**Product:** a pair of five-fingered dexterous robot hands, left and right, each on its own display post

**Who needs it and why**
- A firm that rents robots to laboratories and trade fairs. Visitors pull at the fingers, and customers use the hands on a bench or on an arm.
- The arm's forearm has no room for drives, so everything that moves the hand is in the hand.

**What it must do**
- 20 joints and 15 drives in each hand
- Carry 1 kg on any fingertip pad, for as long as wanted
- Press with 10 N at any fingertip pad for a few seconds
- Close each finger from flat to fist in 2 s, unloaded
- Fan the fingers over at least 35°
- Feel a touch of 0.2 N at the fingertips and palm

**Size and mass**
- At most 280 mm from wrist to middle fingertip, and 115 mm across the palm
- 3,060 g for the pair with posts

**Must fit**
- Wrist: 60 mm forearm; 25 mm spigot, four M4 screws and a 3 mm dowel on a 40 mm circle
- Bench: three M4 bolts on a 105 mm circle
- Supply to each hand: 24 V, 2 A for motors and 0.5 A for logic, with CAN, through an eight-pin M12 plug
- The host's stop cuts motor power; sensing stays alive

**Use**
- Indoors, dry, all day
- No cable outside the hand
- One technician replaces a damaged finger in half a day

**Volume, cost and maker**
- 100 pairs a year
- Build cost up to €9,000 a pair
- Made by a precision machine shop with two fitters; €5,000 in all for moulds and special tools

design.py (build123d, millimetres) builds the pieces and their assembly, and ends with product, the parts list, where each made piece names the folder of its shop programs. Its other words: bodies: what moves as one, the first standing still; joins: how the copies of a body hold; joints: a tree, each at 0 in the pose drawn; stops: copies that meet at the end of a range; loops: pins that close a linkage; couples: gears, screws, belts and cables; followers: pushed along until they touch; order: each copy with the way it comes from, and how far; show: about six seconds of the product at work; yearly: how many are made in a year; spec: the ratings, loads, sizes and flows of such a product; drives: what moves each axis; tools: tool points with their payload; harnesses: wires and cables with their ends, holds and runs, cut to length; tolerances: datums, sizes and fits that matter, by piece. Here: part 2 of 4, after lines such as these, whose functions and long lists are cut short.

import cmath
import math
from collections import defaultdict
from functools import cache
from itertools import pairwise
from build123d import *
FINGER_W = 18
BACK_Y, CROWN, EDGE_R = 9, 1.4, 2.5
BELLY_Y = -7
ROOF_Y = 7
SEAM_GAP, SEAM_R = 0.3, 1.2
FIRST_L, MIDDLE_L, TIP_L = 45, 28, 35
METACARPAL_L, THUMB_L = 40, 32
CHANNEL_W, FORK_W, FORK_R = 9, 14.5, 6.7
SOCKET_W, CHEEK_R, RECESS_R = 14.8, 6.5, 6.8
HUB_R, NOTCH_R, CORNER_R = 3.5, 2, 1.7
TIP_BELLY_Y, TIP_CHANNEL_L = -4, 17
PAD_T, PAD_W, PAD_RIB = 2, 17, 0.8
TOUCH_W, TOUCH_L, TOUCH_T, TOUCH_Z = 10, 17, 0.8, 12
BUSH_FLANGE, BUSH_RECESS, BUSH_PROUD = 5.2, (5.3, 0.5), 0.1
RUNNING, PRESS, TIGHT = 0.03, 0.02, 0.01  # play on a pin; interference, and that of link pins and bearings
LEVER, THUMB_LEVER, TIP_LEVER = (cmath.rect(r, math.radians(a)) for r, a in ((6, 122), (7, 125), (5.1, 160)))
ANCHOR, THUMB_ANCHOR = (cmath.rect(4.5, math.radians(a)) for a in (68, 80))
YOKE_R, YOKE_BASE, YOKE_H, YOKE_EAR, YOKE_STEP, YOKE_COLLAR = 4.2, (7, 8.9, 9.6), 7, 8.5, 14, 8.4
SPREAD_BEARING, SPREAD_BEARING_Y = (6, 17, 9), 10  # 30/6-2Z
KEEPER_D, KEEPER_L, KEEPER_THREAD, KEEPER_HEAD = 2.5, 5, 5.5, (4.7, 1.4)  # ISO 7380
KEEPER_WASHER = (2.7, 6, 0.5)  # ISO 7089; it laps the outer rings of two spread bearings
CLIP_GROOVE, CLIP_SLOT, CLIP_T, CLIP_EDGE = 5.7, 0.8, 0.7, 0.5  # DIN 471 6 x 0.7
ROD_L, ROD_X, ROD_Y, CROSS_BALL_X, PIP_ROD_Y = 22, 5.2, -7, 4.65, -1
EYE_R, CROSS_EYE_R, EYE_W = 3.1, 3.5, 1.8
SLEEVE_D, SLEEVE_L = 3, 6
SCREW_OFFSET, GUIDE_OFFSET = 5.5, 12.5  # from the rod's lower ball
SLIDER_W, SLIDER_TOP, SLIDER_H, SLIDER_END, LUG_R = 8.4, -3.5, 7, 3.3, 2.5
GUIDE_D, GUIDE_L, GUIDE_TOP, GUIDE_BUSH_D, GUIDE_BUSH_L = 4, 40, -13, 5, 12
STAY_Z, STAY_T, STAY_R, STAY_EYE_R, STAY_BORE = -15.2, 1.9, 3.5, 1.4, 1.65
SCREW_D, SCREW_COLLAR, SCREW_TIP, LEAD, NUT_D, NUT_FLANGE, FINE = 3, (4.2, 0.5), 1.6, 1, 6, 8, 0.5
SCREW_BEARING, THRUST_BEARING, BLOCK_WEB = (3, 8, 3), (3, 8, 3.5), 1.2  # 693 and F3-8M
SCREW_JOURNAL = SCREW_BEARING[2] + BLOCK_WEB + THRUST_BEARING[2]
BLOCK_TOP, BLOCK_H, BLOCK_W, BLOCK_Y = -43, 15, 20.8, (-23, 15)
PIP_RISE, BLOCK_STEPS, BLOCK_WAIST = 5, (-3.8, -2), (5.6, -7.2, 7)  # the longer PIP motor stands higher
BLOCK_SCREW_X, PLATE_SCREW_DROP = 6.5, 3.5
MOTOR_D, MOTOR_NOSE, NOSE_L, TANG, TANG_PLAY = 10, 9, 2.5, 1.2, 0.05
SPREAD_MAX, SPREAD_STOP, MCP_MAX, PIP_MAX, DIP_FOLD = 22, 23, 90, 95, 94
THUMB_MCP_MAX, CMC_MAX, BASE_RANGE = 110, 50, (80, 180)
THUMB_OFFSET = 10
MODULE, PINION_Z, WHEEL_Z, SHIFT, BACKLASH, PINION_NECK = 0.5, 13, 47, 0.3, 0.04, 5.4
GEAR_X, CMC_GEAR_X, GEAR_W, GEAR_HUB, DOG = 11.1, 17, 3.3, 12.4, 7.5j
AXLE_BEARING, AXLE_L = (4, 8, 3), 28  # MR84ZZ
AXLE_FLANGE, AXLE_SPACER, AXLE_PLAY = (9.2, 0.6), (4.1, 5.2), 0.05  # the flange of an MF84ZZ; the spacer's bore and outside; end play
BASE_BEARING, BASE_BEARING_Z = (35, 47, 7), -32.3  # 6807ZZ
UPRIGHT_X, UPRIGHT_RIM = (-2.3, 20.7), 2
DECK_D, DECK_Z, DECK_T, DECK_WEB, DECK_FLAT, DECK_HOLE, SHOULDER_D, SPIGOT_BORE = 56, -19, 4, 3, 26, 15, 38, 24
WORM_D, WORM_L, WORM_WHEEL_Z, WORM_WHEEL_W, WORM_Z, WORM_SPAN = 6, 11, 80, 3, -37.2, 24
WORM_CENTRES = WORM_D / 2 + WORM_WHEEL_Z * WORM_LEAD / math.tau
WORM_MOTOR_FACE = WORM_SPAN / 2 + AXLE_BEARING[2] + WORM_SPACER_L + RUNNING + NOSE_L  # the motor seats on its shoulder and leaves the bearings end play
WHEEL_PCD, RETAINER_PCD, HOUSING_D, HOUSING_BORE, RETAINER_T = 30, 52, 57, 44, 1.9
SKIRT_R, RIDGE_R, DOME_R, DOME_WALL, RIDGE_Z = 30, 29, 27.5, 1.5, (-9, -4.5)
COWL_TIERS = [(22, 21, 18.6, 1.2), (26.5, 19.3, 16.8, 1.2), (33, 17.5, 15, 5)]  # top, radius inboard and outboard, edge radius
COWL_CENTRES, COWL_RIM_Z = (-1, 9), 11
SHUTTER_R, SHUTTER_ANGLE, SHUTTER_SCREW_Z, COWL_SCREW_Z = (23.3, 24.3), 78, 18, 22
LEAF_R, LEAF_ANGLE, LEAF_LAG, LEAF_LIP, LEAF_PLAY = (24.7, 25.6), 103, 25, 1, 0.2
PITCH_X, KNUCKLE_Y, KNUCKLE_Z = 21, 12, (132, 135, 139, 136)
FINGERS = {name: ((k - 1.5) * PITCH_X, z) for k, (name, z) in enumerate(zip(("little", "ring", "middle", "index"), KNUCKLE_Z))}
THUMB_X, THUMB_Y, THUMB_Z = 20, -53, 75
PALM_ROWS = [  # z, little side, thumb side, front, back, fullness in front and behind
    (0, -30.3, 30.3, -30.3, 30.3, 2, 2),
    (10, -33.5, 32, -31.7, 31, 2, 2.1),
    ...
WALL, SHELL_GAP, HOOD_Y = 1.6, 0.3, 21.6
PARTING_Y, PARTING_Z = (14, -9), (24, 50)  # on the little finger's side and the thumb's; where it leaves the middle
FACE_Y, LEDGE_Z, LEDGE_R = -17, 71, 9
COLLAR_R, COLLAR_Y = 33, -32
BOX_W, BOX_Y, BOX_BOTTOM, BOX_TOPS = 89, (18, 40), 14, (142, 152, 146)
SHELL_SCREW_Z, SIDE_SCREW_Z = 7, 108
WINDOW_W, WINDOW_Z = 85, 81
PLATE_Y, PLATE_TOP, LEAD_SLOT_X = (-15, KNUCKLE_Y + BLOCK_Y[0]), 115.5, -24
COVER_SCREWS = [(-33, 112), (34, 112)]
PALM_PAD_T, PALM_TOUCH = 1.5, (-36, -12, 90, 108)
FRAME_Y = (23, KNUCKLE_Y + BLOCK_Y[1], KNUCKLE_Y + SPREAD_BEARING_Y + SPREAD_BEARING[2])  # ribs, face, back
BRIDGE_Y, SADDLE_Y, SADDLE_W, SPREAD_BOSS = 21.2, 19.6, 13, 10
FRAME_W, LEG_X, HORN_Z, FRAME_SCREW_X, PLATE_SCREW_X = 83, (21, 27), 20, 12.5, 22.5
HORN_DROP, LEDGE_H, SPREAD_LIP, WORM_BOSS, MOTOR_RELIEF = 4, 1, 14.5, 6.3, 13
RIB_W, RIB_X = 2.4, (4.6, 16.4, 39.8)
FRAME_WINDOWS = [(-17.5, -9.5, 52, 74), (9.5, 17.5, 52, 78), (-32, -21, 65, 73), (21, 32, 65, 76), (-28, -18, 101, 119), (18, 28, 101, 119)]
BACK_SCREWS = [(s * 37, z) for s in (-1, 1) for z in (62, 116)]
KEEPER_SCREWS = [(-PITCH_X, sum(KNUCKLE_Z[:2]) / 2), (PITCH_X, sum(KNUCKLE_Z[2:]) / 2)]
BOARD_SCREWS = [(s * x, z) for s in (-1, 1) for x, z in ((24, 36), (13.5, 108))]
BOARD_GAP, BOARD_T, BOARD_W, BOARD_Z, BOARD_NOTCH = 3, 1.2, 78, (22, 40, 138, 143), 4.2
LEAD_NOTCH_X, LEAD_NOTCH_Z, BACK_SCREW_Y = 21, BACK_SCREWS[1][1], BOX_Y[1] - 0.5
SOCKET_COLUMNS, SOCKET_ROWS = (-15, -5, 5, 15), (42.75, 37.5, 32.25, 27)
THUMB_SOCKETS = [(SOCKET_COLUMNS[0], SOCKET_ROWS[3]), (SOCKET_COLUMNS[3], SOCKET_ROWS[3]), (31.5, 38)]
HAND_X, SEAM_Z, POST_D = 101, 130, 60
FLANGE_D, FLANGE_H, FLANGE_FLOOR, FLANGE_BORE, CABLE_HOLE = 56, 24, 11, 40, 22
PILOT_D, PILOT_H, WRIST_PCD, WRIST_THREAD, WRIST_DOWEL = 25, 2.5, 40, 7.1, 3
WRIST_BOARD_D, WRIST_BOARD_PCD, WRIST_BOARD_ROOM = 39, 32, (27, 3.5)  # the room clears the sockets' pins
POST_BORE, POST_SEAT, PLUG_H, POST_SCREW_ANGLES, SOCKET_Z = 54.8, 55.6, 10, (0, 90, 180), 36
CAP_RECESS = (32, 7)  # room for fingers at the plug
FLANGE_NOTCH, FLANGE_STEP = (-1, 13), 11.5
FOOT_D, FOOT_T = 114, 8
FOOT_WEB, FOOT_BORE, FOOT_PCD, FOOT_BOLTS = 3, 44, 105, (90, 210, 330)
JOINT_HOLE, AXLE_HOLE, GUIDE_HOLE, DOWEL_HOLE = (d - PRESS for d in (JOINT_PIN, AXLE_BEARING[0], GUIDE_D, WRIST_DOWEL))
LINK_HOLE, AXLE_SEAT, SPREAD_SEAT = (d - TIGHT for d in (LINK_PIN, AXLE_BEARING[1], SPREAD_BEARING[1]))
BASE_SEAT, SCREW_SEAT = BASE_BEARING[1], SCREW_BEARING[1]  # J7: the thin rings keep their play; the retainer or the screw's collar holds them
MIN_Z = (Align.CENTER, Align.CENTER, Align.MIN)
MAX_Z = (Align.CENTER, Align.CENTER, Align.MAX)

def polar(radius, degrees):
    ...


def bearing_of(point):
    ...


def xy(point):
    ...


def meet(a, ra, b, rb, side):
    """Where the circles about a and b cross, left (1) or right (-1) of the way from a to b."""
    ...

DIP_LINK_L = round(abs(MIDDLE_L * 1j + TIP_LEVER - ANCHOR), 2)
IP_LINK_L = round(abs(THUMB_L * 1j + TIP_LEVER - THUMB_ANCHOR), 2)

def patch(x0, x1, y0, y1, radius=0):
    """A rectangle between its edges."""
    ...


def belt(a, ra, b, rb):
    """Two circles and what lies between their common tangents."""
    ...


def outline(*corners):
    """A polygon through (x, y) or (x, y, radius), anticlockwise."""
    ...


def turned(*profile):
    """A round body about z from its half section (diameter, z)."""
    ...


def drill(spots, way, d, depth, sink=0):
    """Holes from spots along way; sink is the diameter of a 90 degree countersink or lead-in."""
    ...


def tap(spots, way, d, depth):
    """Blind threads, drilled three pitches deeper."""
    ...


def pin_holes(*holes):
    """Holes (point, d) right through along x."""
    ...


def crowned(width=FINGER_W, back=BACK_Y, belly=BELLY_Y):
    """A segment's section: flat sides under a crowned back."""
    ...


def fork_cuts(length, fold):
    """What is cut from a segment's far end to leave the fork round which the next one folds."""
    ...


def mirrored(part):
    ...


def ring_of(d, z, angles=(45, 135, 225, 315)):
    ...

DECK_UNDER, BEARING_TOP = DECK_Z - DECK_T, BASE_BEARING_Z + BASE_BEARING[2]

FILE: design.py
@cache
def make_metacarpal():
    top, roof = METACARPAL_L + FORK_R + 1, MODULE * WHEEL_Z / 2 + 1.25
    with BuildPart() as link:
        with BuildSketch(Plane.XY.offset(-CHEEK_R)):
            add(crowned(belly=-BACK_Y))
        extrude(amount=CHEEK_R + top)
        with BuildSketch(Plane.YZ):
            side = [(GEAR_HUB / 2, 0), (GEAR_HUB / 2, roof, SEAM_R), (FINGER_W, roof), (FINGER_W, top)]
            add(outline(*side, *[(-c[0], *c[1:]) for c in reversed(side)]))
            Circle(GEAR_HUB / 2)
        extrude(amount=FINGER_W, both=True, mode=Mode.INTERSECT)
        add(fork_cuts(METACARPAL_L, THUMB_MCP_MAX), mode=Mode.SUBTRACT)
        with Locations((0, ROOF_Y - FINGER_W / 2, 0)):
            Box(CHANNEL_W, FINGER_W, 3 * top, mode=Mode.SUBTRACT)
        with Locations([(s * (CMC_GEAR_X + GEAR_W / 2 - THUMB_OFFSET), 0, roof) for s in (-1, 1)]):  # the gear's seat, for either hand
            Box(GEAR_W, FINGER_W, top, align=MAX_Z, mode=Mode.SUBTRACT)
        pins = (0j, AXLE_HOLE), (DOG, LINK_HOLE), (METACARPAL_L * 1j + THUMB_ANCHOR, LINK_HOLE)
        add(pin_holes(*pins, (SHUTTER_SCREW_Z * 1j, 2), (COWL_SCREW_Z * 1j, 2)), mode=Mode.SUBTRACT)
    return link.part


SLOT_X = (THUMB_OFFSET - FINGER_W / 2, THUMB_OFFSET + FINGER_W / 2)


def swing(angle, half_width, x0, x1):
    """What a bar of that half width sweeps as it swings both ways about the CMC axis."""
    root = -half_width / math.sin(math.radians(angle)) * 1j
    with BuildPart() as fan:
        with BuildSketch(Plane.YZ.offset(x0)):
            add(outline(xy(root), *[xy(root + polar(80, 90 + a)) for a in (-angle, 0, angle)]))
        extrude(amount=x1 - x0)
    return fan.part


@cache
def make_dome():
    inner = DOME_R - DOME_WALL
    with BuildPart() as dome:
        with BuildSketch(Plane.XZ.rotated((0, 0, 180))) as wall:
            with BuildLine():
                ridges = [(SKIRT_R, DECK_UNDER), (SKIRT_R, RIDGE_Z[0]), (RIDGE_R, RIDGE_Z[0]), (RIDGE_R, RIDGE_Z[1]), (DOME_R, RIDGE_Z[1]), (DOME_R, 0)]
                Polyline((inner, 0), (inner + 0.3, RIDGE_Z[1]), (SKIRT_R - DOME_WALL, RIDGE_Z[0] - 2), (SKIRT_R - DOME_WALL, DECK_UNDER), *ridges)
                CenterArc((0, 0), DOME_R, 0, 90)
                Line((0, DOME_R), (0, inner))
                CenterArc((0, 0), inner, 0, 90)
            make_face()
            fillet([wall.vertices().sort_by_distance((*ridges[k], 0))[0] for k in (1, 3)], 0.9)
        revolve(axis=Axis.Z)
        add(swing(CMC_MAX + 1, BACK_Y + LEAF_PLAY + LEAF_LIP, SLOT_X[0] - 0.5, SLOT_X[1] + 0.5), mode=Mode.SUBTRACT)
        for s in (-1, 1):
            with Locations((s * (DECK_FLAT + 1.6), 0, DECK_UNDER)):
                Box(3, 9, DECK_T + 1.5, align=MIN_Z)
            add(drill([(s * SKIRT_R, 0, DECK_Z - DECK_T / 2)], (-s, 0, 0), 2.2, 5, 4.48), mode=Mode.SUBTRACT)
    return dome.part


@cache
def make_shutter():
    """Swings with the metacarpal under the dome and closes the leaf's window."""
    (inner, outer), edge = SHUTTER_R, SLOT_X[0] - 3.5
    with BuildPart() as hollow:
        Sphere(inner, rotation=(0, 90, 0))
        with BuildSketch(Plane.XY.offset(SHUTTER_SCREW_Z - 4)):
            add(patch(edge - 1, SLOT_X[0], -BACK_Y, BACK_Y))
        extrude(amount=outer, mode=Mode.SUBTRACT)
        with BuildSketch(Plane.YZ.offset(SLOT_X[0])):  # a rib ties its two halves together
            Circle(outer)
            Circle(outer - 3, mode=Mode.SUBTRACT)
        extrude(amount=edge - 1 - SLOT_X[0], mode=Mode.SUBTRACT)
    with BuildPart() as shutter:
        Sphere(outer, rotation=(0, 90, 0))
        add(hollow.part, mode=Mode.SUBTRACT)
        add(swing(SHUTTER_ANGLE, 0, edge, SLOT_X[1] - 0.2), mode=Mode.INTERSECT)
        with BuildSketch():
            add(patch(SLOT_X[0], DOME_R, -BACK_Y - 0.15, BACK_Y + 0.15))
        extrude(amount=DOME_R, mode=Mode.SUBTRACT)
        add(drill([(edge, 0, SHUTTER_SCREW_Z)], (1, 0, 0), 2.3, 4, 4.48), mode=Mode.SUBTRACT)
    return shutter.part


@cache
def make_shutter_leaf():
    """Lies between shutter and dome and closes the slot. The metacarpal drags it over the outer half of its swing;
    a fork on the axle centres it, and its lips stop at the ends of the slot."""
    (inner, outer), (near, far), window = LEAF_R, SLOT_X, BACK_Y + LEAF_PLAY
    with BuildPart() as lips:
        Sphere(DOME_R - 0.3, rotation=(0, 90, 0))
        add(swing(LEAF_LAG, window + LEAF_LIP, near, far), mode=Mode.INTERSECT)
        split(bisect_by=Plane.XY)
    with BuildPart() as plan:
        add(swing(LEAF_ANGLE, 0, near - 6, UPRIGHT_X[1] - 0.3))
        with BuildSketch(Plane.YZ.offset(far)):
            add(patch(-4, 4, -2.5, outer))
        extrude(amount=outer)
    with BuildPart() as leaf:
        Sphere(outer, rotation=(0, 90, 0))
        add(plan.part, mode=Mode.INTERSECT)
        add(lips.part)
        Sphere(inner, rotation=(0, 90, 0), mode=Mode.SUBTRACT)
        add(swing(LEAF_LAG, window, near - LEAF_PLAY, far + LEAF_PLAY), mode=Mode.SUBTRACT)
        with BuildSketch(Plane.YZ.offset(far)):
            with Locations((0, -2)):
                SlotCenterToCenter(4, AXLE_BEARING[0] + LEAF_PLAY, rotation=90)
        extrude(amount=outer, mode=Mode.SUBTRACT)
    return leaf.part


COWL_SEAT_X = SLOT_X[1] + 2


@cache
def make_left_cowl():
    fold = METACARPAL_L * 1j + polar(PAD_T - BELLY_Y + 0.3, 180 + THUMB_MCP_MAX)
    with BuildPart() as cowl:
        for top, inboard, outboard, edge in COWL_TIERS:
            with BuildSketch(Plane.XY.offset(COWL_RIM_Z)):
                add(belt(complex(COWL_CENTRES[0]), inboard, complex(COWL_CENTRES[1]), outboard))
            extrude(amount=top - COWL_RIM_Z)
            fillet(cowl.edges().group_by(Axis.Z)[-1], edge)
        Sphere(DOME_R + 0.5, rotation=(0, 90, 0), mode=Mode.SUBTRACT)
        with BuildSketch():
            add(patch(SLOT_X[0] - 0.3, SLOT_X[1], -BACK_Y - 0.15, BACK_Y + 0.15))
        extrude(amount=METACARPAL_L, mode=Mode.SUBTRACT)
        with BuildSketch(Plane.YZ.offset(SLOT_X[0] - 0.3)):  # the thumb folds into this scoop
            add(outline(xy(fold + polar(35, 90 + THUMB_MCP_MAX)), xy(fold), (fold.real, METACARPAL_L), (-35, METACARPAL_L)))
        extrude(amount=FINGER_W + 0.6, mode=Mode.SUBTRACT)
        add(drill([(COWL_SEAT_X, 0, COWL_SCREW_Z)], (-1, 0, 0), 2.3, 3), mode=Mode.SUBTRACT)
        add(drill([(COWL_SEAT_X, 0, COWL_SCREW_Z)], (1, 0, 0), 4.2, 10), mode=Mode.SUBTRACT)
    return cowl.part


@cache
def make_right_cowl():
    return mirrored(make_left_cowl())


# ---------------------------------------------------------------- palm, wrist and post


def slab(sketch, y0, y1):
    """A sketch in x and z, drawn out from y0 back to y1."""
    with BuildPart() as part:
        with BuildSketch(Plane.XZ.offset(-y0)):
            add(sketch)
        extrude(amount=y1 - y0, dir=(0, 1, 0))
    return part.part


def disc(x, z, d):
    with BuildSketch() as sketch:
        with Locations((x, z)):
            Circle(d / 2)
    return sketch.sketch


def at_depth(spots, y):
    return [(x, y, z) for x, z in spots]


def palm_body(wall=0):
    """The palm's sculpted body, or with a wall the room inside it."""
    with BuildPart() as body:
        for k, (z, low, high, front, back, *fullness) in enumerate(PALM_ROWS):
            inset = wall * (2 if k < 2 else 1)  # thick at the wrist, where it is bored for the flange
            points = []
            for step in range(28):
                turn = polar(1, 90 + step * 360 / 28)
                power = fullness[turn.imag > 0]
                reach = (abs(turn.real) ** power + abs(turn.imag) ** power) ** (-1 / power)
                points.append((reach * turn.real * ((high if turn.real > 0 else -low) - inset), reach * turn.imag * ((back if turn.imag > 0 else -front) - inset)))
            with BuildSketch(Plane.XY.offset(z - wall * (k == len(PALM_ROWS) - 1))):
                with BuildLine():
                    add(Edge.make_spline([Vector(p) for p in points], periodic=True, parameters=list(range(29))))
                make_face()
        loft()
    return body.part


def about_thumb(*profile):
    """A round body on the thumb's base axis, from (radius, y) or (radius, y, edge radius)."""
    with BuildPart() as body:
        with BuildSketch(Plane((THUMB_X, 0, THUMB_Z), x_dir=(0, 0, 1), z_dir=(-1, 0, 0))):
            add(outline(*profile))
        revolve(axis=Axis((THUMB_X, 0, THUMB_Z), (0, 1, 0)))
    return body.part


def across_palm(*profile):
    """A profile in y and z, drawn right across the hand."""
    with BuildPart() as body:
        with BuildSketch(Plane.YZ):
            add(outline(*profile))
        extrude(amount=70, both=True)
    return body.part


def hollow_of_palm(wall=0):
    return across_palm((-60, LEDGE_Z - 9 - wall), (FACE_Y + wall, LEDGE_Z + 1 - wall, LEDGE_R + wall), (FACE_Y + wall, 160), (-60, 160))


def back_box(wall=0):
    half, low = BOX_W / 2 - wall, BOX_BOTTOM + wall
    little, middle, index = (z - wall for z in BOX_TOPS)
    face = outline((-half, low, 7 - wall), (half, low, 7 - wall), (half, index, 12 - wall), (PITCH_X / 2, middle, 60 - wall), (-half, little, 12 - wall))
    with BuildPart() as box:
        add(slab(face, BOX_Y[0] + wall, BOX_Y[1] - wall))
        fillet(box.edges().group_by(Axis.Y)[-1], 6 - wall)
    return box.part


BLOCK_MID = BLOCK_TOP + PIP_RISE - BLOCK_H / 2
PLATE_SCREWS = [(x, z + BLOCK_TOP - PLATE_SCREW_DROP) for x, z in (FINGERS["little"], FINGERS["ring"])]
PLATE_SIDE = WINDOW_W / 2 - 0.1
SIDE_SCREWS = [(s, sum(PLATE_Y) / 2, SIDE_SCREW_Z) for s in (-1, 1)]
SIDE_SEAT, WRIST_SEAT = PLATE_SIDE + 1.6, FLANGE_D / 2 + 1.3


@cache
def palm_skin():
    """Palm shell and back cover as one, before they are parted."""
    top = PALM_ROWS[-1][0]
    with BuildPart() as room:
        add(palm_body(WALL))
        add(hollow_of_palm(WALL), mode=Mode.SUBTRACT)
        add(back_box(WALL))
        add(about_thumb((0, -60), (SKIRT_R + 0.6, -60), (SKIRT_R + 0.6, -9), (20, 0), (0, 0)))
    with BuildSketch() as window:
        add(patch(-WINDOW_W / 2, WINDOW_W / 2, WINDOW_Z, 170, 3))
        add(disc(THUMB_X, THUMB_Z, 2 * COLLAR_R + 0.6), mode=Mode.SUBTRACT)
    with BuildPart() as skin:
        add(palm_body())
        fillet(skin.edges().sort_by(Axis.Z)[-1], 1.5)
        add(hollow_of_palm(), mode=Mode.SUBTRACT)
        add(back_box())
        add(about_thumb((0, COLLAR_Y), (COLLAR_R, COLLAR_Y, 1.5), (COLLAR_R, -7.5, 6), (20, 4), (0, 4)))
        add(room.part, mode=Mode.SUBTRACT)
        Cylinder(FLANGE_D / 2 + 0.1, FLANGE_H + 1, align=MIN_Z, mode=Mode.SUBTRACT)
        add(slab(window.sketch, FACE_Y - 1, PLATE_Y[0]), mode=Mode.SUBTRACT)
        add(slab(patch(-WINDOW_W / 2, WINDOW_W / 2, LEDGE_Z + 4, top + 1), PLATE_Y[0] - 0.3, BOX_Y[0] - 1), mode=Mode.SUBTRACT)
        add(across_palm((0, top + 0.5), (HOOD_Y, top + 0.5, 3), (HOOD_Y, 170), (0, 170)), mode=Mode.SUBTRACT)
        with BuildPart(mode=Mode.SUBTRACT):  # the hood is open toward the knuckles
            with Locations((0, -8, 0)):
                add(back_box(WALL))
            add(slab(patch(-50, 50, top - 6, 170), 0, BOX_Y[1]), mode=Mode.INTERSECT)
        for s, y, z in SIDE_SCREWS:
            add(drill([(s * WINDOW_W / 2, y, z)], (s, 0, 0), 7, 3.2))
            add(drill([(s * SIDE_SEAT, y, z)], (s, 0, 0), 4.2, 6), mode=Mode.SUBTRACT)
            add(drill([(s * SIDE_SEAT, y, z)], (-s, 0, 0), 2.4, 4), mode=Mode.SUBTRACT)
        for s in (-1, 1):
            add(drill([(0, s * WRIST_SEAT, SHELL_SCREW_Z)], (0, s, 0), 4.2, 6), mode=Mode.SUBTRACT)
            add(drill([(0, s * WRIST_SEAT, SHELL_SCREW_Z)], (0, -s, 0), 2.4, 4), mode=Mode.SUBTRACT)
    return skin.part


def behind_parting(gap):
    with BuildPart() as behind:
        for s, y in zip((-1, 1), PARTING_Y):
            with BuildSketch(Plane.YZ):
                add(outline((70, -5), (70, 160), (y + gap, 160), (y + gap, PARTING_Z[1]), (gap, PARTING_Z[0]), (gap, -5)))
            extrude(amount=s * 70)
    return behind.part


@cache
def make_right_palm_shell():
    with BuildPart() as shell:
        add(palm_skin())
        add(behind_parting(0.2), mode=Mode.SUBTRACT)
    return shell.part


@cache
def make_right_back_cover():
    with BuildPart() as cover:
        add(palm_skin())
        add(behind_parting(0.2 + SHELL_GAP), mode=Mode.INTERSECT)
        add(drill(at_depth(BACK_SCREWS, FRAME_Y[2]), (0, 1, 0), 7, BOX_Y[1] - FRAME_Y[2] - 1))
        add(drill(at_depth(BACK_SCREWS, BOX_Y[1]), (0, -1, 0), 2.8, 10, 5.6 + 2 * (BOX_Y[1] - BACK_SCREW_Y)), mode=Mode.SUBTRACT)
    return cover.part


@cache
def make_left_palm_shell():
    return mirrored(make_right_palm_shell())


@cache
def make_left_back_cover():
    return mirrored(make_right_back_cover())


def palm_face(inset, drop=0):
    """The flat of the palm, from the ledge up to the arch under the knuckles and round the thumb's collar."""
    half = WINDOW_W / 2 - inset
    little, _, middle, index = (z - 11 - inset - drop for z in KNUCKLE_Z)
    with BuildSketch() as face:
        add(outline((-half, WINDOW_Z + inset, 3), (half, WINDOW_Z + inset), (half, index - 1, 2), (PITCH_X / 2, middle + 1, 40), (-half, little - 1.2, 2)))
        add(disc(THUMB_X, THUMB_Z, 2 * (COLLAR_R + 0.3 + inset)), mode=Mode.SUBTRACT)
        fillet(face.vertices().sort_by_distance((THUMB_X - COLLAR_R, WINDOW_Z, 0))[0], 1 + 2 * abs(inset))
    return face.sketch


def lead_slot():
    return slab(patch(LEAD_SLOT_X - 2.5, LEAD_SLOT_X + 2.5, 60, PALM_TOUCH[2] + 7.5, 2.4), FACE_Y - 1, PLATE_Y[1])


@cache
def make_right_palm_cover():
    with BuildSketch() as brim:  # reaches back over the guides and ball screws
        add(palm_face(0.3))
        add(palm_face(-1, 2.2), mode=Mode.SUBTRACT)
    with BuildPart() as cover:
        add(slab(palm_face(0.3), FACE_Y, PLATE_Y[0]))
        add(slab(brim.sketch, PLATE_Y[0], -2))
        x0, x1, z0, z1 = PALM_TOUCH
        add(slab(patch(x0 - 0.3, x1 + 0.3, z0 - 0.3, z1 + 0.3, 2.3), FACE_Y, FACE_Y + TOUCH_T), mode=Mode.SUBTRACT)
        add(slab(patch(LEAD_SLOT_X - 2.5, LEAD_SLOT_X + 2.5, z0 + 1, z0 + 6), FACE_Y, PLATE_Y[0]), mode=Mode.SUBTRACT)
        add(drill(at_depth(COVER_SCREWS, FACE_Y), (0, 1, 0), 2.3, 2, 4.48), mode=Mode.SUBTRACT)
        add(drill(at_depth(PLATE_SCREWS, FACE_Y), (0, 1, 0), 5.9, 2), mode=Mode.SUBTRACT)
    return cover.part


@cache
def make_left_palm_cover():
    return mirrored(make_right_palm_cover())


@cache
def make_palm_pad():
    """Self-adhesive; it is peeled off to reach the screws under it."""
    with BuildPart() as pad:
        extrude(palm_face(1.5), PALM_PAD_T, dir=(0, 0, 1))
    return pad.part


WORM_AXIS = (THUMB_Y - WORM_Z, THUMB_Z - WORM_CENTRES)
WORM_BORES = [(MOTOR_NOSE, NOSE_L + 0.8), (MOTOR_NOSE - FINE, NOSE_L + 2), (AXLE_BEARING[1], WORM_MOTOR_FACE + WORM_SPAN / 2 + AXLE_BEARING[2]), (6.5, 42)]
HOUSING_FACE = THUMB_Y - BEARING_TOP
RETAINER_SCREWS = [(THUMB_X + x, THUMB_Z + z) for x, z, _ in ring_of(RETAINER_PCD, 0)]


@cache
def make_right_palm_plate():
    """The front leg of the frame, with the seats of the thumb's bearing and worm."""
    y, z = WORM_AXIS
    mouth, half, foot = THUMB_X - WORM_MOTOR_FACE, PLATE_SIDE, PLATE_SCREW_X + 4.5
    with BuildSketch() as web:
        thumb_side = [(foot, HORN_Z - HORN_DROP, 4), (foot, 34, 8), (34, z), (half, 90), (half, PLATE_TOP, 4)]
        little_side = [(-half, PLATE_TOP, 4), (-half, 77, 4), (-9, 77, 4), (-9, 66, 4), (mouth + 1, z + 6), (mouth + 1, z), (mouth, z), (mouth, 40, 6), (-foot, HORN_Z + 4, 4), (-foot, HORN_Z - HORN_DROP, 4)]
        add(outline(*thumb_side, *little_side))
        add(outline((-7, 101, 2), (16, 111.5, 1.7), (-7, 111.5, 2)), mode=Mode.SUBTRACT)
        add(patch(-18, -11, 93, 111.5, 3.3), mode=Mode.SUBTRACT)
        add(patch(-38.5, -30, 91, 103.5, 3.3), mode=Mode.SUBTRACT)
        add(outline((-14, 22, 3.3), (20, 22, 4), (20, 41, 4)), mode=Mode.SUBTRACT)
    with BuildPart() as plate:
        add(slab(web.sketch, *PLATE_Y))
        add(slab(disc(THUMB_X, THUMB_Z, HOUSING_D), HOUSING_FACE, PLATE_Y[1]))
        add(slab(patch(mouth, THUMB_X + WORM_SPAN / 2 + 4, z - 6.5, z + 7), y - WORM_BOSS, y + WORM_BOSS))
        add(slab(disc(THUMB_X, THUMB_Z, HOUSING_BORE), HOUSING_FACE, PLATE_Y[1]), mode=Mode.SUBTRACT)
        add(slab(disc(THUMB_X, THUMB_Z, HOUSING_BORE), PLATE_Y[1], 0), mode=Mode.SUBTRACT)
        add(drill([(THUMB_X, HOUSING_FACE, THUMB_Z)], (0, 1, 0), BASE_SEAT, BASE_BEARING[2], BASE_BEARING[1] + 0.6), mode=Mode.SUBTRACT)
        for d, depth in WORM_BORES:
            add(drill([(mouth, y, z)], (1, 0, 0), d, depth), mode=Mode.SUBTRACT)
        add(drill([(mouth, y, z)], (-1, 0, 0), MOTOR_RELIEF, 10), mode=Mode.SUBTRACT)
        add(lead_slot(), mode=Mode.SUBTRACT)
        add(tap(at_depth(RETAINER_SCREWS, HOUSING_FACE), (0, 1, 0), 2, 5), mode=Mode.SUBTRACT)
        add(drill(at_depth(PLATE_SCREWS, PLATE_Y[0]), (0, 1, 0), 2.7, 4, 5.6), mode=Mode.SUBTRACT)
        add(drill([(s * PLATE_SCREW_X, PLATE_Y[0], HORN_Z) for s in (-1, 1)], (0, 1, 0), 3.2, 4, 6.72), mode=Mode.SUBTRACT)
        add(drill(at_depth(COVER_SCREWS, PLATE_Y[0]), (0, 1, 0), 2, 4), mode=Mode.SUBTRACT)
        for s, *spot in SIDE_SCREWS:
            add(tap([(s * half, *spot)], (-s, 0, 0), 2, 5.5), mode=Mode.SUBTRACT)
    return plate.part


@cache
def make_left_palm_plate():
    return mirrored(make_right_palm_plate())


FRAME_SCREWS = [(x + s * BLOCK_SCREW_X, z + BLOCK_MID) for x, z in FINGERS.values() for s in (-1, 1)] + [(s * FRAME_SCREW_X, HORN_Z) for s in (-1, 1)]


@cache
def make_right_frame():
    ribs, face, back = FRAME_Y
    half, knuckles, boss = FRAME_W / 2, list(FINGERS.values()), SPREAD_BOSS
    arch = [(half, KNUCKLE_Z[3] + boss - 1.5, boss), (PITCH_X / 2, KNUCKLE_Z[2] + boss + 1, 50), (-half, KNUCKLE_Z[0] + boss - 1.5, boss)]
    with BuildSketch() as web:
        side = [(LEG_X[0] - 1, HORN_Z - HORN_DROP, 4), (LEG_X[1], HORN_Z + 3.3, 4), (LEG_X[1], 47, 4), (half, 47, 4)]
        add(outline(*side, *arch, *[(-c[0], *c[1:]) for c in reversed(side)]))
        side = [(LEG_X[0], HORN_Z + 4, 3.3), (LEG_X[0], 48, 3.3), (6, 48, 2), (6, 68, 3.3)]
        add(outline(*side, *[(-c[0], *c[1:]) for c in reversed(side)]), mode=Mode.SUBTRACT)
        for window in FRAME_WINDOWS:
            add(patch(*window, 3.3), mode=Mode.SUBTRACT)
    with BuildSketch() as bridge:  # its ribs take the rods' pull from the bearings down to the drive blocks
        for x, z in knuckles:
            add(patch(x - PITCH_X / 2, x + PITCH_X / 2, z + BLOCK_MID + BLOCK_H / 2 + RUNNING, 160))
        for (x0, x1), finger in zip(pairwise(sorted(s * x for x in RIB_X for s in (-1, 1))), (0, 1, 1, 2, 3)):
            add(patch(x0 + RIB_W / 2, x1 - RIB_W / 2, 0, KNUCKLE_Z[finger] - boss, CORNER_R), mode=Mode.SUBTRACT)
    with BuildSketch() as thick:
        add(patch(-LEG_X[1], LEG_X[1], 0, 47))
        with Locations([(s * sum(LEG_X) / 2, 40) for s in (-1, 1)]):
            SlotOverall(44, LEG_X[1] - LEG_X[0], rotation=90)
        add(bridge.sketch)
        add(web.sketch, mode=Mode.INTERSECT)
    with BuildSketch() as ledges:  # a drive block sits between its ledge and its ribs
        with Locations([(x, z + BLOCK_MID - BLOCK_H / 2 - RUNNING - 1) for x, z in knuckles]):
            Rectangle(12, 2)
    with BuildSketch() as lips:
        for x, z in knuckles:
            add(patch(x - PITCH_X / 2, x + PITCH_X / 2, z - boss, 160))
        add(web.sketch, mode=Mode.INTERSECT)
    with BuildSketch() as saddles:  # they stop the yokes
        ridge = -YOKE_H / 2 / math.cos(math.radians(SPREAD_STOP))
        eaves = ridge - SADDLE_W / 2 * math.tan(math.radians(SPREAD_STOP))
        with Locations(knuckles):
            add(outline((0, ridge), (-SADDLE_W / 2, eaves), (-SADDLE_W / 2, -boss), (SADDLE_W / 2, -boss), (SADDLE_W / 2, eaves)))
    with BuildPart() as frame:
        add(slab(web.sketch, face, back))
        add(slab(thick.sketch, ribs, face))
        add(slab(ledges.sketch, face - LEDGE_H, face))
        add(slab(lips.sketch, BRIDGE_Y, ribs))
        add(slab(saddles.sketch, SADDLE_Y, BRIDGE_Y))
        add(drill(at_depth(knuckles, back), (0, -1, 0), SPREAD_SEAT, SPREAD_BEARING[2], SPREAD_BEARING[1] + 0.6), mode=Mode.SUBTRACT)
        add(drill(at_depth(knuckles, back), (0, -1, 0), SPREAD_LIP, back - SADDLE_Y), mode=Mode.SUBTRACT)
        add(drill(at_depth(FRAME_SCREWS, back), (0, -1, 0), 3.2, 10, 6.72), mode=Mode.SUBTRACT)
        add(drill(at_depth(BOARD_SCREWS, back), (0, -1, 0), 2, 10), mode=Mode.SUBTRACT)
        add(drill(at_depth(BACK_SCREWS, back), (0, -1, 0), 2.5, 10), mode=Mode.SUBTRACT)
        add(tap(at_depth(KEEPER_SCREWS, back), (0, -1, 0), KEEPER_D, KEEPER_THREAD), mode=Mode.SUBTRACT)
    return frame.part


@cache
def make_left_frame():
    return mirrored(make_right_frame())


def board_outline():
    half, (low, hip, shoulder, top) = BOARD_W / 2, BOARD_Z
    with BuildSketch() as board:
        add(outline((-half, hip, 20), (-LEG_X[1] - 1, low, 3), (LEG_X[1] + 1, low, 3), (half, hip, 20), (half, top - 2, 6), (PITCH_X / 2, top + 2, 40), (-half, shoulder - 1, 6)))
        with Locations([(x + math.copysign(3, x), z) for x, z in BACK_SCREWS]):
            SlotCenterToCenter(6, 2 * BOARD_NOTCH, mode=Mode.SUBTRACT)
        with Locations([(s * half, LEAD_NOTCH_Z) for s in (-1, 1)]):  # the fingers' touch leads come round to the outer face
            SlotCenterToCenter(2 * (half - LEAD_NOTCH_X), 2 * BOARD_NOTCH, mode=Mode.SUBTRACT)
    return board.sketch


@cache
def make_right_driver_board():
    """Its top, with the motors' sockets, faces the palm."""
    with BuildPart() as board:
        extrude(board_outline(), BOARD_T, dir=(0, 0, 1))
        add(drill([(*spot, 0) for spot in BOARD_SCREWS], (0, 0, 1), 2.2, BOARD_T), mode=Mode.SUBTRACT)
    return board.part


@cache
def make_left_driver_board():
    return mirrored(make_right_driver_board())


WRIST_BOARD_SCREWS = (0, 90, 180, 270)
DOWEL_SPOT = xy(polar(WRIST_PCD / 2, 22.5))


@cache
def make_wrist_board():
    with BuildPart() as board:
        Cylinder(WRIST_BOARD_D / 2, BOARD_T, align=MIN_Z)
        add(drill(ring_of(WRIST_BOARD_PCD, 0, WRIST_BOARD_SCREWS), (0, 0, 1), 2.2, BOARD_T), mode=Mode.SUBTRACT)
    return board.part

@cache
def make_wrist_flange():
    """Below: four M4 on a circle of 40, a 25 H7 recess and a dowel hole, for the cap of a post or a forearm.
    Above: flats and shoulders for frame and palm plate."""
    relief, room = WRIST_BOARD_ROOM[0], FLANGE_FLOOR - WRIST_BOARD_ROOM[1]
    with BuildPart() as flange:
        below = [(CABLE_HOLE, PILOT_H + 0.5), (PILOT_D, PILOT_H + 0.5), (PILOT_D, 0.5), (PILOT_D + 1, 0), (FLANGE_D, 0)]
        add(turned(*below, (FLANGE_D, FLANGE_H), (FLANGE_BORE, FLANGE_H), (FLANGE_BORE, FLANGE_FLOOR), (relief, FLANGE_FLOOR), (relief, room), (CABLE_HOLE, room)))
        with BuildSketch(Plane.XY.offset(FLANGE_STEP)):
            add(patch(-40, 40, -40, PLATE_Y[0]))
            add(patch(-40, 40, *FLANGE_NOTCH))
        extrude(amount=FLANGE_H, mode=Mode.SUBTRACT)
        with BuildSketch(Plane.XY.offset(HORN_Z - HORN_DROP)):
            add(patch(-40, 40, -40, PLATE_Y[1]))
            add(patch(-40, 40, FRAME_Y[0], 40))
        extrude(amount=FLANGE_H, mode=Mode.SUBTRACT)
        add(tap(ring_of(WRIST_PCD, 0), (0, 0, 1), 4, WRIST_THREAD), mode=Mode.SUBTRACT)
        add(drill([(*DOWEL_SPOT, 0)], (0, 0, 1), WRIST_DOWEL + RUNNING, 5), mode=Mode.SUBTRACT)
        add(drill(ring_of(WRIST_BOARD_PCD, 0, WRIST_BOARD_SCREWS), (0, 0, 1), 2, FLANGE_FLOOR), mode=Mode.SUBTRACT)
        add(tap([(s * PLATE_SCREW_X, PLATE_Y[1], HORN_Z) for s in (-1, 1)], (0, 1, 0), 3, 7), mode=Mode.SUBTRACT)
        add(drill([(s * FRAME_SCREW_X, FRAME_Y[0], HORN_Z) for s in (-1, 1)], (0, -1, 0), 3, 9), mode=Mode.SUBTRACT)
        for s in (-1, 1):
            add(tap([(0, s * FLANGE_D / 2, SHELL_SCREW_Z)], (0, -s, 0), 2, 5.5), mode=Mode.SUBTRACT)
    return flange.part


POST_L, PLUG_D = SEAM_Z - FOOT_T, POST_SEAT - 0.06
POST_SCREW_Z = (PLUG_H / 2, POST_L - PLUG_H / 2)


def radial(d, z, angle):
    """A spot on a diameter, and the way inward from it."""
    return (*xy(polar(d / 2, angle)), z), (*xy(polar(-1, angle)), 0)


@cache
def make_post():
    with BuildPart() as post:
        seats = [(POST_SEAT, POST_L), (POST_SEAT, POST_L - PLUG_H), (POST_BORE, POST_L - PLUG_H), (POST_BORE, PLUG_H + 1), (POST_SEAT, PLUG_H + 1), (POST_SEAT, 0)]
        add(turned((POST_D, 0), (POST_D, POST_L), *seats))
        for z in POST_SCREW_Z:
            for angle in POST_SCREW_ANGLES:
                spot, inward = radial(POST_D, z, angle)
                add(drill([spot], inward, 3.4, 6, 6.72), mode=Mode.SUBTRACT)
        add(drill([(0, POST_D / 2, SOCKET_Z)], (0, -1, 0), 12, 7), mode=Mode.SUBTRACT)  # M12 x 1
    return post.part


@cache
def make_post_cap():
    with BuildPart() as cap:
        top = [(PLUG_D, 0), (PILOT_D - RUNNING, 0), (PILOT_D - RUNNING, PILOT_H - 0.5), (PILOT_D - RUNNING - 1, PILOT_H), (CABLE_HOLE, PILOT_H)]
        recess, floor = CAP_RECESS[0], CAP_RECESS[1] - PLUG_H
        add(turned((CABLE_HOLE, floor), (recess, floor), (recess, -PLUG_H), (PLUG_D - 1, -PLUG_H), (PLUG_D, 0.5 - PLUG_H), *top))
        add(drill(ring_of(WRIST_PCD, 0), (0, 0, -1), 4.5, PLUG_H), mode=Mode.SUBTRACT)
        add(drill([(*DOWEL_SPOT, 0)], (0, 0, -1), DOWEL_HOLE, PLUG_H), mode=Mode.SUBTRACT)
        for angle in POST_SCREW_ANGLES:
            spot, inward = radial(PLUG_D, -PLUG_H / 2, angle)
            add(tap([spot], inward, 3, 7), mode=Mode.SUBTRACT)
    return cap.part


@cache
def make_foot():
    """Three M4 bolts through its rim must always hold it, to the bench or to its clamped board."""
    top, bore = FOOT_T + PLUG_H, FOOT_BORE
    with BuildPart() as foot:
        add(turned((bore, FOOT_T - FOOT_WEB), (FOOT_D - 16, FOOT_T - FOOT_WEB), (FOOT_D - 16, 0), (FOOT_D, 0), (FOOT_D, FOOT_T - 1), (FOOT_D - 2, FOOT_T), (PLUG_D, FOOT_T), (PLUG_D, top - 0.5), (PLUG_D - 1, top), (bore, top)))
        for angle in POST_SCREW_ANGLES:
            spot, inward = radial(PLUG_D, FOOT_T + PLUG_H / 2, angle)
            add(tap([spot], inward, 3, 7), mode=Mode.SUBTRACT)
        add(drill(ring_of(FOOT_PCD, 0, FOOT_BOLTS), (0, 0, 1), 4.5, FOOT_T), mode=Mode.SUBTRACT)
    return foot.part


# ---------------------------------------------------------------- standard parts and bought units


def make_pin(d, length):
    """A hardened dowel pin about its middle."""
    edge, half = d / 10, length / 2
    return turned((0, -half), (d - 2 * edge, -half), (d, edge - half), (d, half - edge), (d - 2 * edge, half), (0, half))


def make_inner_ring(d, outside, width):
    race = d + (outside - d) / 3
    return turned((d, 0.15), (d + 0.3, 0), (race, 0), (race, width), (d + 0.3, width), (d, width - 0.15))


def make_outer_ring(d, outside, width):
    """With its balls and shields."""
    race, shield = outside - (outside - d) / 3, d + (outside - d) / 3 + 0.06
    return turned((shield, 0.3), (race, 0.3), (race, 0), (outside - 0.3, 0), (outside, 0.15), (outside, width - 0.15), (outside - 0.3, width), (race, width), (race, width - 0.3), (shield, width - 0.3))


def make_flanged_ring(d, outside, width):
    flange, thick = AXLE_FLANGE
    with BuildPart() as ring:
        add(make_outer_ring(d, outside, width))
        add(turned((outside - 0.3, 0), (flange, 0), (flange, thick), (outside - 0.3, thick)))
    return ring.part


def make_housing_washer(d, outside, height):
    """The upper washer of a thrust bearing, with its balls and cage."""
    return turned((d + 0.2, 1 + RUNNING), (outside - 0.2, 1 + RUNNING), (outside - 0.2, height - 1), (outside, height - 1), (outside, height), (d + 0.2, height))


def make_shaft_washer(d, outside, _):
    return turned((d, 0), (outside - 0.2, 0), (outside - 0.2, 1), (d, 1))


KEY = {1.6: 1.5, 2: 1.5, 2.5: 2, 3: 2.5, 4: 3}
SMALL_KEY = {2: 1.3, 2.5: 1.5, 3: 2, 4: 2.5}
HEAD = {1.6: 3, 2: 3.8, 2.5: 4.5, 3: 5.5, 4: 7}


def socket_screw(profile, key, top, depth):
    with BuildPart() as screw:
        add(turned(*profile))
        with BuildSketch(Plane.XY.offset(top)):
            RegularPolygon(key / 2, 6, major_radius=False)
        extrude(amount=-depth, mode=Mode.SUBTRACT)
    return screw.part


def make_cap_screw(d, length):
    return socket_screw([(0, -length), (d, -length), (d, 0), (HEAD[d], 0), (HEAD[d], d), (0, d)], KEY[d], d, 0.55 * d)


def make_sunk_screw(d, length):
    return socket_screw([(0, -length), (d, -length), (d, -0.62 * d), (2.24 * d, 0), (0, 0)], SMALL_KEY[d], 0, 0.44 * d)


def make_button_screw(d, length):
    head, height = KEEPER_HEAD
    with BuildPart() as screw:
        with BuildSketch(Plane.XZ):
            with BuildLine():
                Polyline((0.4 * d, height), (0, height), (0, -length), (d / 2, -length), (d / 2, 0), (head / 2, 0), (head / 2, 0.2))
                RadiusArc((0.4 * d, height), (head / 2, 0.2), d)
            make_face()
        revolve()
        with BuildSketch(Plane.XY.offset(height)):
            RegularPolygon(SMALL_KEY[d] / 2, 6, major_radius=False)
        extrude(amount=-0.4 * d, mode=Mode.SUBTRACT)
    return screw.part


def make_keeper_washer():
    bore, d, thick = KEEPER_WASHER
    return turned((bore, 0), (d, 0), (d, thick), (bore, thick))


def make_circlip():
    with BuildPart() as clip:
        with BuildSketch():
            with Locations((0, 0.2)):
                Circle(CLIP_GROOVE / 2 + 0.9)
            add(patch(-2.3, 2.3, -5.3, 0, 0.5))
            Circle(CLIP_GROOVE / 2, mode=Mode.SUBTRACT)
            add(patch(-0.4, 0.4, -6, 0), mode=Mode.SUBTRACT)
            with Locations((-1.35, -4.3), (1.35, -4.3)):
                Circle(0.5, mode=Mode.SUBTRACT)
        extrude(amount=CLIP_T)
    return clip.part


def make_gearmotor(d, length, nose, shaft):
    """Encoder, motor and planetary gear in one case, with a nose that is threaded or clamped."""
    seams = [p for z in (4 - length, -0.4 * length) for p in ((d, z), (d - 0.4, z), (d - 0.4, z + 0.4), (d, z + 0.4))]
    return turned((0, -length), (d, -length), *seams, (d, 0), (nose, 0), (nose, NOSE_L), (shaft + 0.06, NOSE_L), (shaft + 0.06, -3), (0, -3))


def make_motor_shaft(d, length, flats, flats_l):
    with BuildPart() as shaft:
        add(turned((0, -2.95), (d, -2.95), (d, length), (0, length)))
        with Locations([(s * (flats + d) / 2, 0, length) for s in (-1, 1)]):
            Box(d, d, flats_l, align=MAX_Z, mode=Mode.SUBTRACT)
        chamfer(shaft.edges().filter_by(Axis.Y).group_by(Axis.Z)[-1], 0.3)
    return shaft.part


SCREW_THREAD, ROD_THREAD = (-SCREW_JOURNAL, -SCREW_JOURNAL - 2.6), (ROD_L / 2 - 3.6, ROD_L / 2 - 0.3)


def make_ball_screw(outside, rise=0):
    """From the coupling's thread, over the journal and its collar, to the tip that runs in the stay."""
    (collar, height), d, (start, end), length = SCREW_COLLAR, SCREW_BEARING[0], SCREW_THREAD, STAY_Z - BLOCK_TOP - rise - 0.1
    tip = [(SCREW_TIP, length), (SCREW_TIP, length + STAY_T - 0.2), (SCREW_TIP - 0.4, length + STAY_T), (0, length + STAY_T)]
    return turned((0, end), (2, end), (2, start), (d, start), (d, 0), (collar, 0), (collar, height), (outside, height), (outside, length), *tip)


def make_ball_nut(screw_d, d, flange):
    return turned((screw_d + 0.06, -1), (flange, -1), (flange, 0), (d, 0), (d, SLIDER_H), (screw_d + 0.06, SLIDER_H))


def make_rod_end(radius, ball):
    with BuildPart() as eye:
        Cylinder(radius, EYE_W, rotation=(0, 90, 0))
        add(turned((0, 0), (1.6, 0), (1.6, ROD_THREAD[0] - 0.4), *[(2, z) for z in ROD_THREAD], (0, ROD_THREAD[1])))
        Sphere(ball / 2 + 0.02, rotation=(0, 90, 0), mode=Mode.SUBTRACT)
    return eye.part


def make_rod_end_ball(bore, d, neck, width):
    with BuildPart() as ball:
        with BuildSketch(Plane.XZ):
            Circle(d / 2)
            Rectangle(neck, width)
            add(patch(bore / 2, d, -width / 2, width / 2), mode=Mode.INTERSECT)
        revolve(axis=Axis.Z)
    return ball.part


def make_touch_array(x0, x1, y0, y1, tail_x, tail_y, tail_h):
    """A flat array of pressure cells, with its converter and lead on the underside."""
    with BuildPart() as array:
        extrude(patch(x0, x1, y0, y1, 2), TOUCH_T)
        extrude(patch(tail_x - 2, tail_x + 2, tail_y, tail_y + 4), -tail_h)
    return array.part


def make_panel_plug():
    with BuildPart() as plug:
        add(turned((0, -9), (9, -9), (9, -7), (12, -7), (12, 13), (10, 13), (10, 4), (0, 4)))
        with BuildSketch():
            RegularPolygon(7, 6, major_radius=False)
        extrude(amount=3)
        add(drill([(0, 0, 4), *ring_of(5.5, 4, range(36, 360, 48))], (0, 0, 1), 0.8, 6))
    return plug.part


# ---------------------------------------------------------------- sockets and their nets

DIGITS, INNER_FINGERS = [*FINGERS, "thumb", "palm"], ("ring", "middle")
INLET_NETS = ["+24V_IN", "LOGIC_IN", "GND", "CAN_H", "CAN_L"]
SUPPLY_NETS = ["+24V", "+24V_LOGIC", "GND", "CAN_H", "CAN_L"]


def socket(digit, k=3):
    """The driver board's socket for a digit's motor 0, 1 or 2, or for its touch array."""
    return f"J{2 + 4 * DIGITS.index(digit) + k}"


def motor_socket(digit, k):
    """Each finger has a column of sockets; the inner two start a row lower, clear of the motors' ends."""
    return THUMB_SOCKETS[k] if digit == "thumb" else (SOCKET_COLUMNS[DIGITS.index(digit)], SOCKET_ROWS[k + (digit in INNER_FINGERS)])


def motor_nets(digit, k):
    tag = f"{digit.upper()}{k + 1}"
    return [f"{tag}_M1", f"{tag}_M2", f"{digit.upper()}_3V3", "GND", f"{tag}_A", f"{tag}_B"]


def touch_nets(digit):
    return [f"{digit.upper()}_3V3", "GND", f"{digit.upper()}_SDA", f"{digit.upper()}_SCL"]


# ---------------------------------------------------------------- where each copy sits, and what moves it

PLACES, BODIES = defaultdict(list), defaultdict(list, frame=[])
JOINS, JOINTS, STOPS, LOOPS, COUPLES, FOLLOWERS, DRIVES, TOOLS, LOADS, HARNESSES = ([] for _ in range(10))
ACROSS = Rot(0, 90, 0)  # lays a part's axis along x
INWARD = Rot(-90, 0, 0)  # lays a part's axis along y
OUTWARD = Rot(90, 0, 0)  # and along -y
FLIP = Rot(180, 0, 0)


def fit(piece, place, body="frame", **joins):
    """Adds a copy to a body; press=, glue= or snap= lists the copies that it is joined to."""
    PLACES[piece].append(place)
    name = f"{piece}-{len(PLACES[piece])}"
    BODIES[body].append(name)
    JOINS.extend([name, other, how] for how, others in joins.items() for other in others)
    return name


def at(place, x=0, y=0, z=0):
    return [round(v, 4) for v in (place * Pos(x, y, z)).position]


def way(place, x=0, y=0, z=0):
    return [round(v, 6) for v in ((place * Pos(x, y, z)).position - place.position).normalized()]


def on(place, point, x=0):
    return place * Pos(x, *xy(point))


def put(copies, place, x=0, y=0, z=0):
    """A step of assembly: the copies come from (x, y, z) away, in the frame of place."""
    return {"put": [copies] if isinstance(copies, str) else list(copies), "from": way(place, x, y, z), "travel": round(math.hypot(x, y, z), 1)}


def screws(kind, places, body="frame"):
    """The step that drives parallel screws."""
    return put([fit(kind, place, body) for place in places], places[0], z=20)


def screw(kind, place, body="frame"):
    return screws(kind, [place], body)


def hinge(name, parent, body, place, span=None, axis=(1, 0, 0)):
    JOINTS.append({"name": name, "type": "hinge", "on": parent, "moves": body, "at": at(place), "axis": way(place, *axis)} | ({"range": list(span)} if span else {}))


def pinned(first, second, place):
    LOOPS.append({"between": [first, second], "at": at(place), "axis": way(place, x=1)})


def ball_bearing(kind, place, seat, seat_body, shaft, shaft_body):
    return [fit(f"{kind} outer ring", place, seat_body, press=[seat]), fit(f"{kind} inner ring", place, shaft_body, press=[shaft])]


def joint_bushes(place, fork, fork_body):
    """A flanged bush pressed into each side of a fork; gives the steps."""
    seats = [place * Pos(s * (FORK_W / 2 - BUSH_RECESS[1]), 0, 0) * Rot(0, -s * 90, 0) for s in (-1, 1)]
    return [put(fit("Joint bush", seat, fork_body, press=[fork]), seat, z=-8) for seat in seats]


def sleeved_link(piece, sleeve, place, a, b, body):
    """A link from a to b with a sleeve pressed into its eye at a; gives the group."""
    eye = on(place, a) * Rot(bearing_of(b - a), 0, 0) * Plane.YZ.location
    link = fit(piece, eye, body)
    return {"group": body, "steps": [{"put": [link]}, put(fit(sleeve, eye, body, press=[link]), eye, z=-12)]}


def cross_pin(kind, place, segment, body):
    """The step that presses a pin across a segment."""
    return put(fit(kind, place * ACROSS, body, press=[segment]), place, x=20)


def outer_segments(digit, first, first_copy, bend):
    """The last two segments of a finger or thumb, and the link that makes the tip follow.
    Gives the two places, the middle segment's copy, the touch array, the steps that pin them on and those that glue the pads."""
    if "thumb" in digit:
        names, first_l, length, arm, root, link_l, most = ("Thumb segment", "IP link", "MCP", "IP"), METACARPAL_L, THUMB_L, THUMB_LEVER, THUMB_ANCHOR, IP_LINK_L, THUMB_MCP_MAX
    else:
        names, first_l, length, arm, root, link_l, most = ("Middle segment", "DIP link", "PIP", "DIP"), FIRST_L, MIDDLE_L, LEVER, ANCHOR, DIP_LINK_L, PIP_MAX
    piece, link, middle_joint, tip_joint = names
    anchor = root * polar(1, -bend)
    lever = meet(anchor, link_l, length * 1j, abs(TIP_LEVER), 1)
    middle = first * Pos(0, 0, first_l) * Rot(bend, 0, 0)
    tip = middle * Pos(0, 0, length) * Rot(bearing_of((lever - length * 1j) / TIP_LEVER), 0, 0)
    first_body, middle_body, tip_body, link_body = (f"{digit} {part}" for part in ("first", "middle", "tip", "tip link"))
    hinge(f"{digit} {middle_joint}", first_body, middle_body, middle, (-bend, most - bend))
    hinge(f"{digit} {tip_joint}", middle_body, tip_body, tip)
    hinge(link_body, first_body, link_body, on(middle, anchor))
    pinned(link_body, tip_body, on(tip, TIP_LEVER))

    middle_copy, tip_copy = fit(piece, middle, middle_body), fit("Tip segment", tip, tip_body)
    belly = tip * Pos(0, TIP_BELLY_Y, 0) * OUTWARD
    touch = fit("Tip touch array", belly, tip_body, glue=[tip_copy])
    TOOLS.append({"on": tip_copy, "at": at(tip, 0, BELLY_Y, 24), "payload_kg": 1})
    LOADS.append({"on": tip_copy, "at": TOOLS[-1]["at"], "newtons": 10, "way": way(tip, y=1)})
    steps = [
        *joint_bushes(middle, first_copy, first_body),
        sleeved_link(link, "Link spacer", middle, anchor, lever, link_body),
        put("@" + link_body, first, z=20),
        cross_pin("Anchor pin", on(middle, anchor), first_copy, first_body),
        put("@" + middle_body, middle, z=45),
        cross_pin("Joint pin", middle, middle_copy, middle_body),
        cross_pin("Lever pin", on(middle, arm), middle_copy, middle_body),
        *joint_bushes(tip, middle_copy, middle_body),
        put(tip_copy, tip, z=20),
        cross_pin("Joint pin", tip, tip_copy, tip_body),
        cross_pin("Lever pin", on(tip, TIP_LEVER), tip_copy, tip_body),
        put(touch, tip, y=-6),
        put(fit("Tip pad", belly, tip_body, glue=[tip_copy]), tip, y=-6),
        put(fit("Middle pad", middle * Pos(0, BELLY_Y, length - MIDDLE_L) * OUTWARD, middle_body, glue=[middle_copy]), middle, y=-4),
    ]
    return middle, tip, middle_copy, touch, steps


def screw_drive(name, knuckle, spot, units, upper, upper_body, block):
    """Motor, ball screw, slider and the push rod that reaches up to the place upper.
    Gives the motor, the steps on the drive block, the rod's group and the pin that joins it to the slider."""
    (kind, screw_kind, nut_kind, slider_kind, end), foot = units, knuckle * spot
    reach = (foot.inverse() * upper).position
    height = math.sqrt(ROD_L**2 - reach.X**2 - reach.Y**2)
    slide = foot * Pos(0, 0, reach.Z - height)
    rod = slide * Rot(-math.degrees(math.atan2(reach.Y, height)), math.degrees(math.asin(reach.X / ROD_L)), 0)
    seat, rail = foot * Pos(0, SCREW_OFFSET, BLOCK_TOP), foot * Pos(0, GUIDE_OFFSET, -spot.position.Z)
    ring, under, face = (seat * Pos(0, 0, -depth) for depth in (SCREW_BEARING[2], SCREW_JOURNAL, BLOCK_H))
    screw_body, slider_body, rod_body = f"{name} screw", f"{name} slider", f"{name} rod"

    guide = fit("Guide", rail * Pos(0, 0, GUIDE_TOP - GUIDE_L / 2), press=[block])
    spindle = fit(screw_kind, seat, screw_body)
    nut = fit(nut_kind, slide * Pos(0, SCREW_OFFSET, SLIDER_TOP - SLIDER_H), slider_body)
    slider = fit(slider_kind, slide, slider_body)
    liner = fit("Guide bush", slide * Pos(0, GUIDE_OFFSET, SLIDER_TOP) * FLIP, slider_body, press=[slider])
    motor = [fit(kind, face), fit(f"{kind} shaft", face, screw_body)]
    lower_end = [fit("Rod end", rod, rod_body), fit("Rod end ball", slide * ACROSS, slider_body)]
    upper_end = [fit(end, rod * Pos(0, 0, ROD_L) * FLIP, rod_body), fit(f"{end} ball", upper * ACROSS, upper_body)]
    sleeve = fit("Rod sleeve", rod * Pos(0, 0, (ROD_L - SLEEVE_L) / 2), rod_body)

    JOINTS.append({"name": slider_body, "type": "slide", "on": "frame", "moves": slider_body, "at": at(slide, y=GUIDE_OFFSET, z=SLIDER_TOP - GUIDE_BUSH_L / 2), "axis": [0, 0, 1]})
    JOINTS.append({"name": rod_body, "type": "ball", "on": slider_body, "moves": rod_body, "at": at(rod), "axis": way(rod, z=1)})
    hinge(screw_body, "frame", screw_body, ring, axis=(0, 0, 1))
    LOOPS.append({"between": [rod_body, upper_body], "type": "ball", "at": at(upper), "axis": way(upper, x=1)})
    COUPLES.append({"follows": screw_body, "drive": slider_body, "ratio": -360 / LEAD, "between": [spindle, nut], "unit": True})
    steps = [
        put(guide, foot, z=20),
        put(ball_bearing("Screw bearing", ring, block, "frame", spindle, screw_body), foot, z=35),
        {"group": slider_body, "steps": [{"put": [slider]}, put(liner, foot, z=20), put([spindle, nut], foot, z=-40)]},
        put("@" + slider_body, foot, z=45),
        put(fit("Screw stay", rail * Pos(0, 0, STAY_Z), press=[guide]), foot, z=10),
        put([fit("Thrust bearing housing washer", under), fit("Thrust bearing shaft washer", under, screw_body)], foot, z=-20),
        put(fit("Coupling", under, screw_body), foot, z=-15),
        put(motor, foot, z=-15),
    ]
    group = {"group": rod_body, "steps": [{"put": [sleeve]}, put(lower_end, rod, z=-10), put(upper_end, rod, z=10)]}
    return motor, steps, group, fit("Slider pin", slide * ACROSS, slider_body, press=[slider])
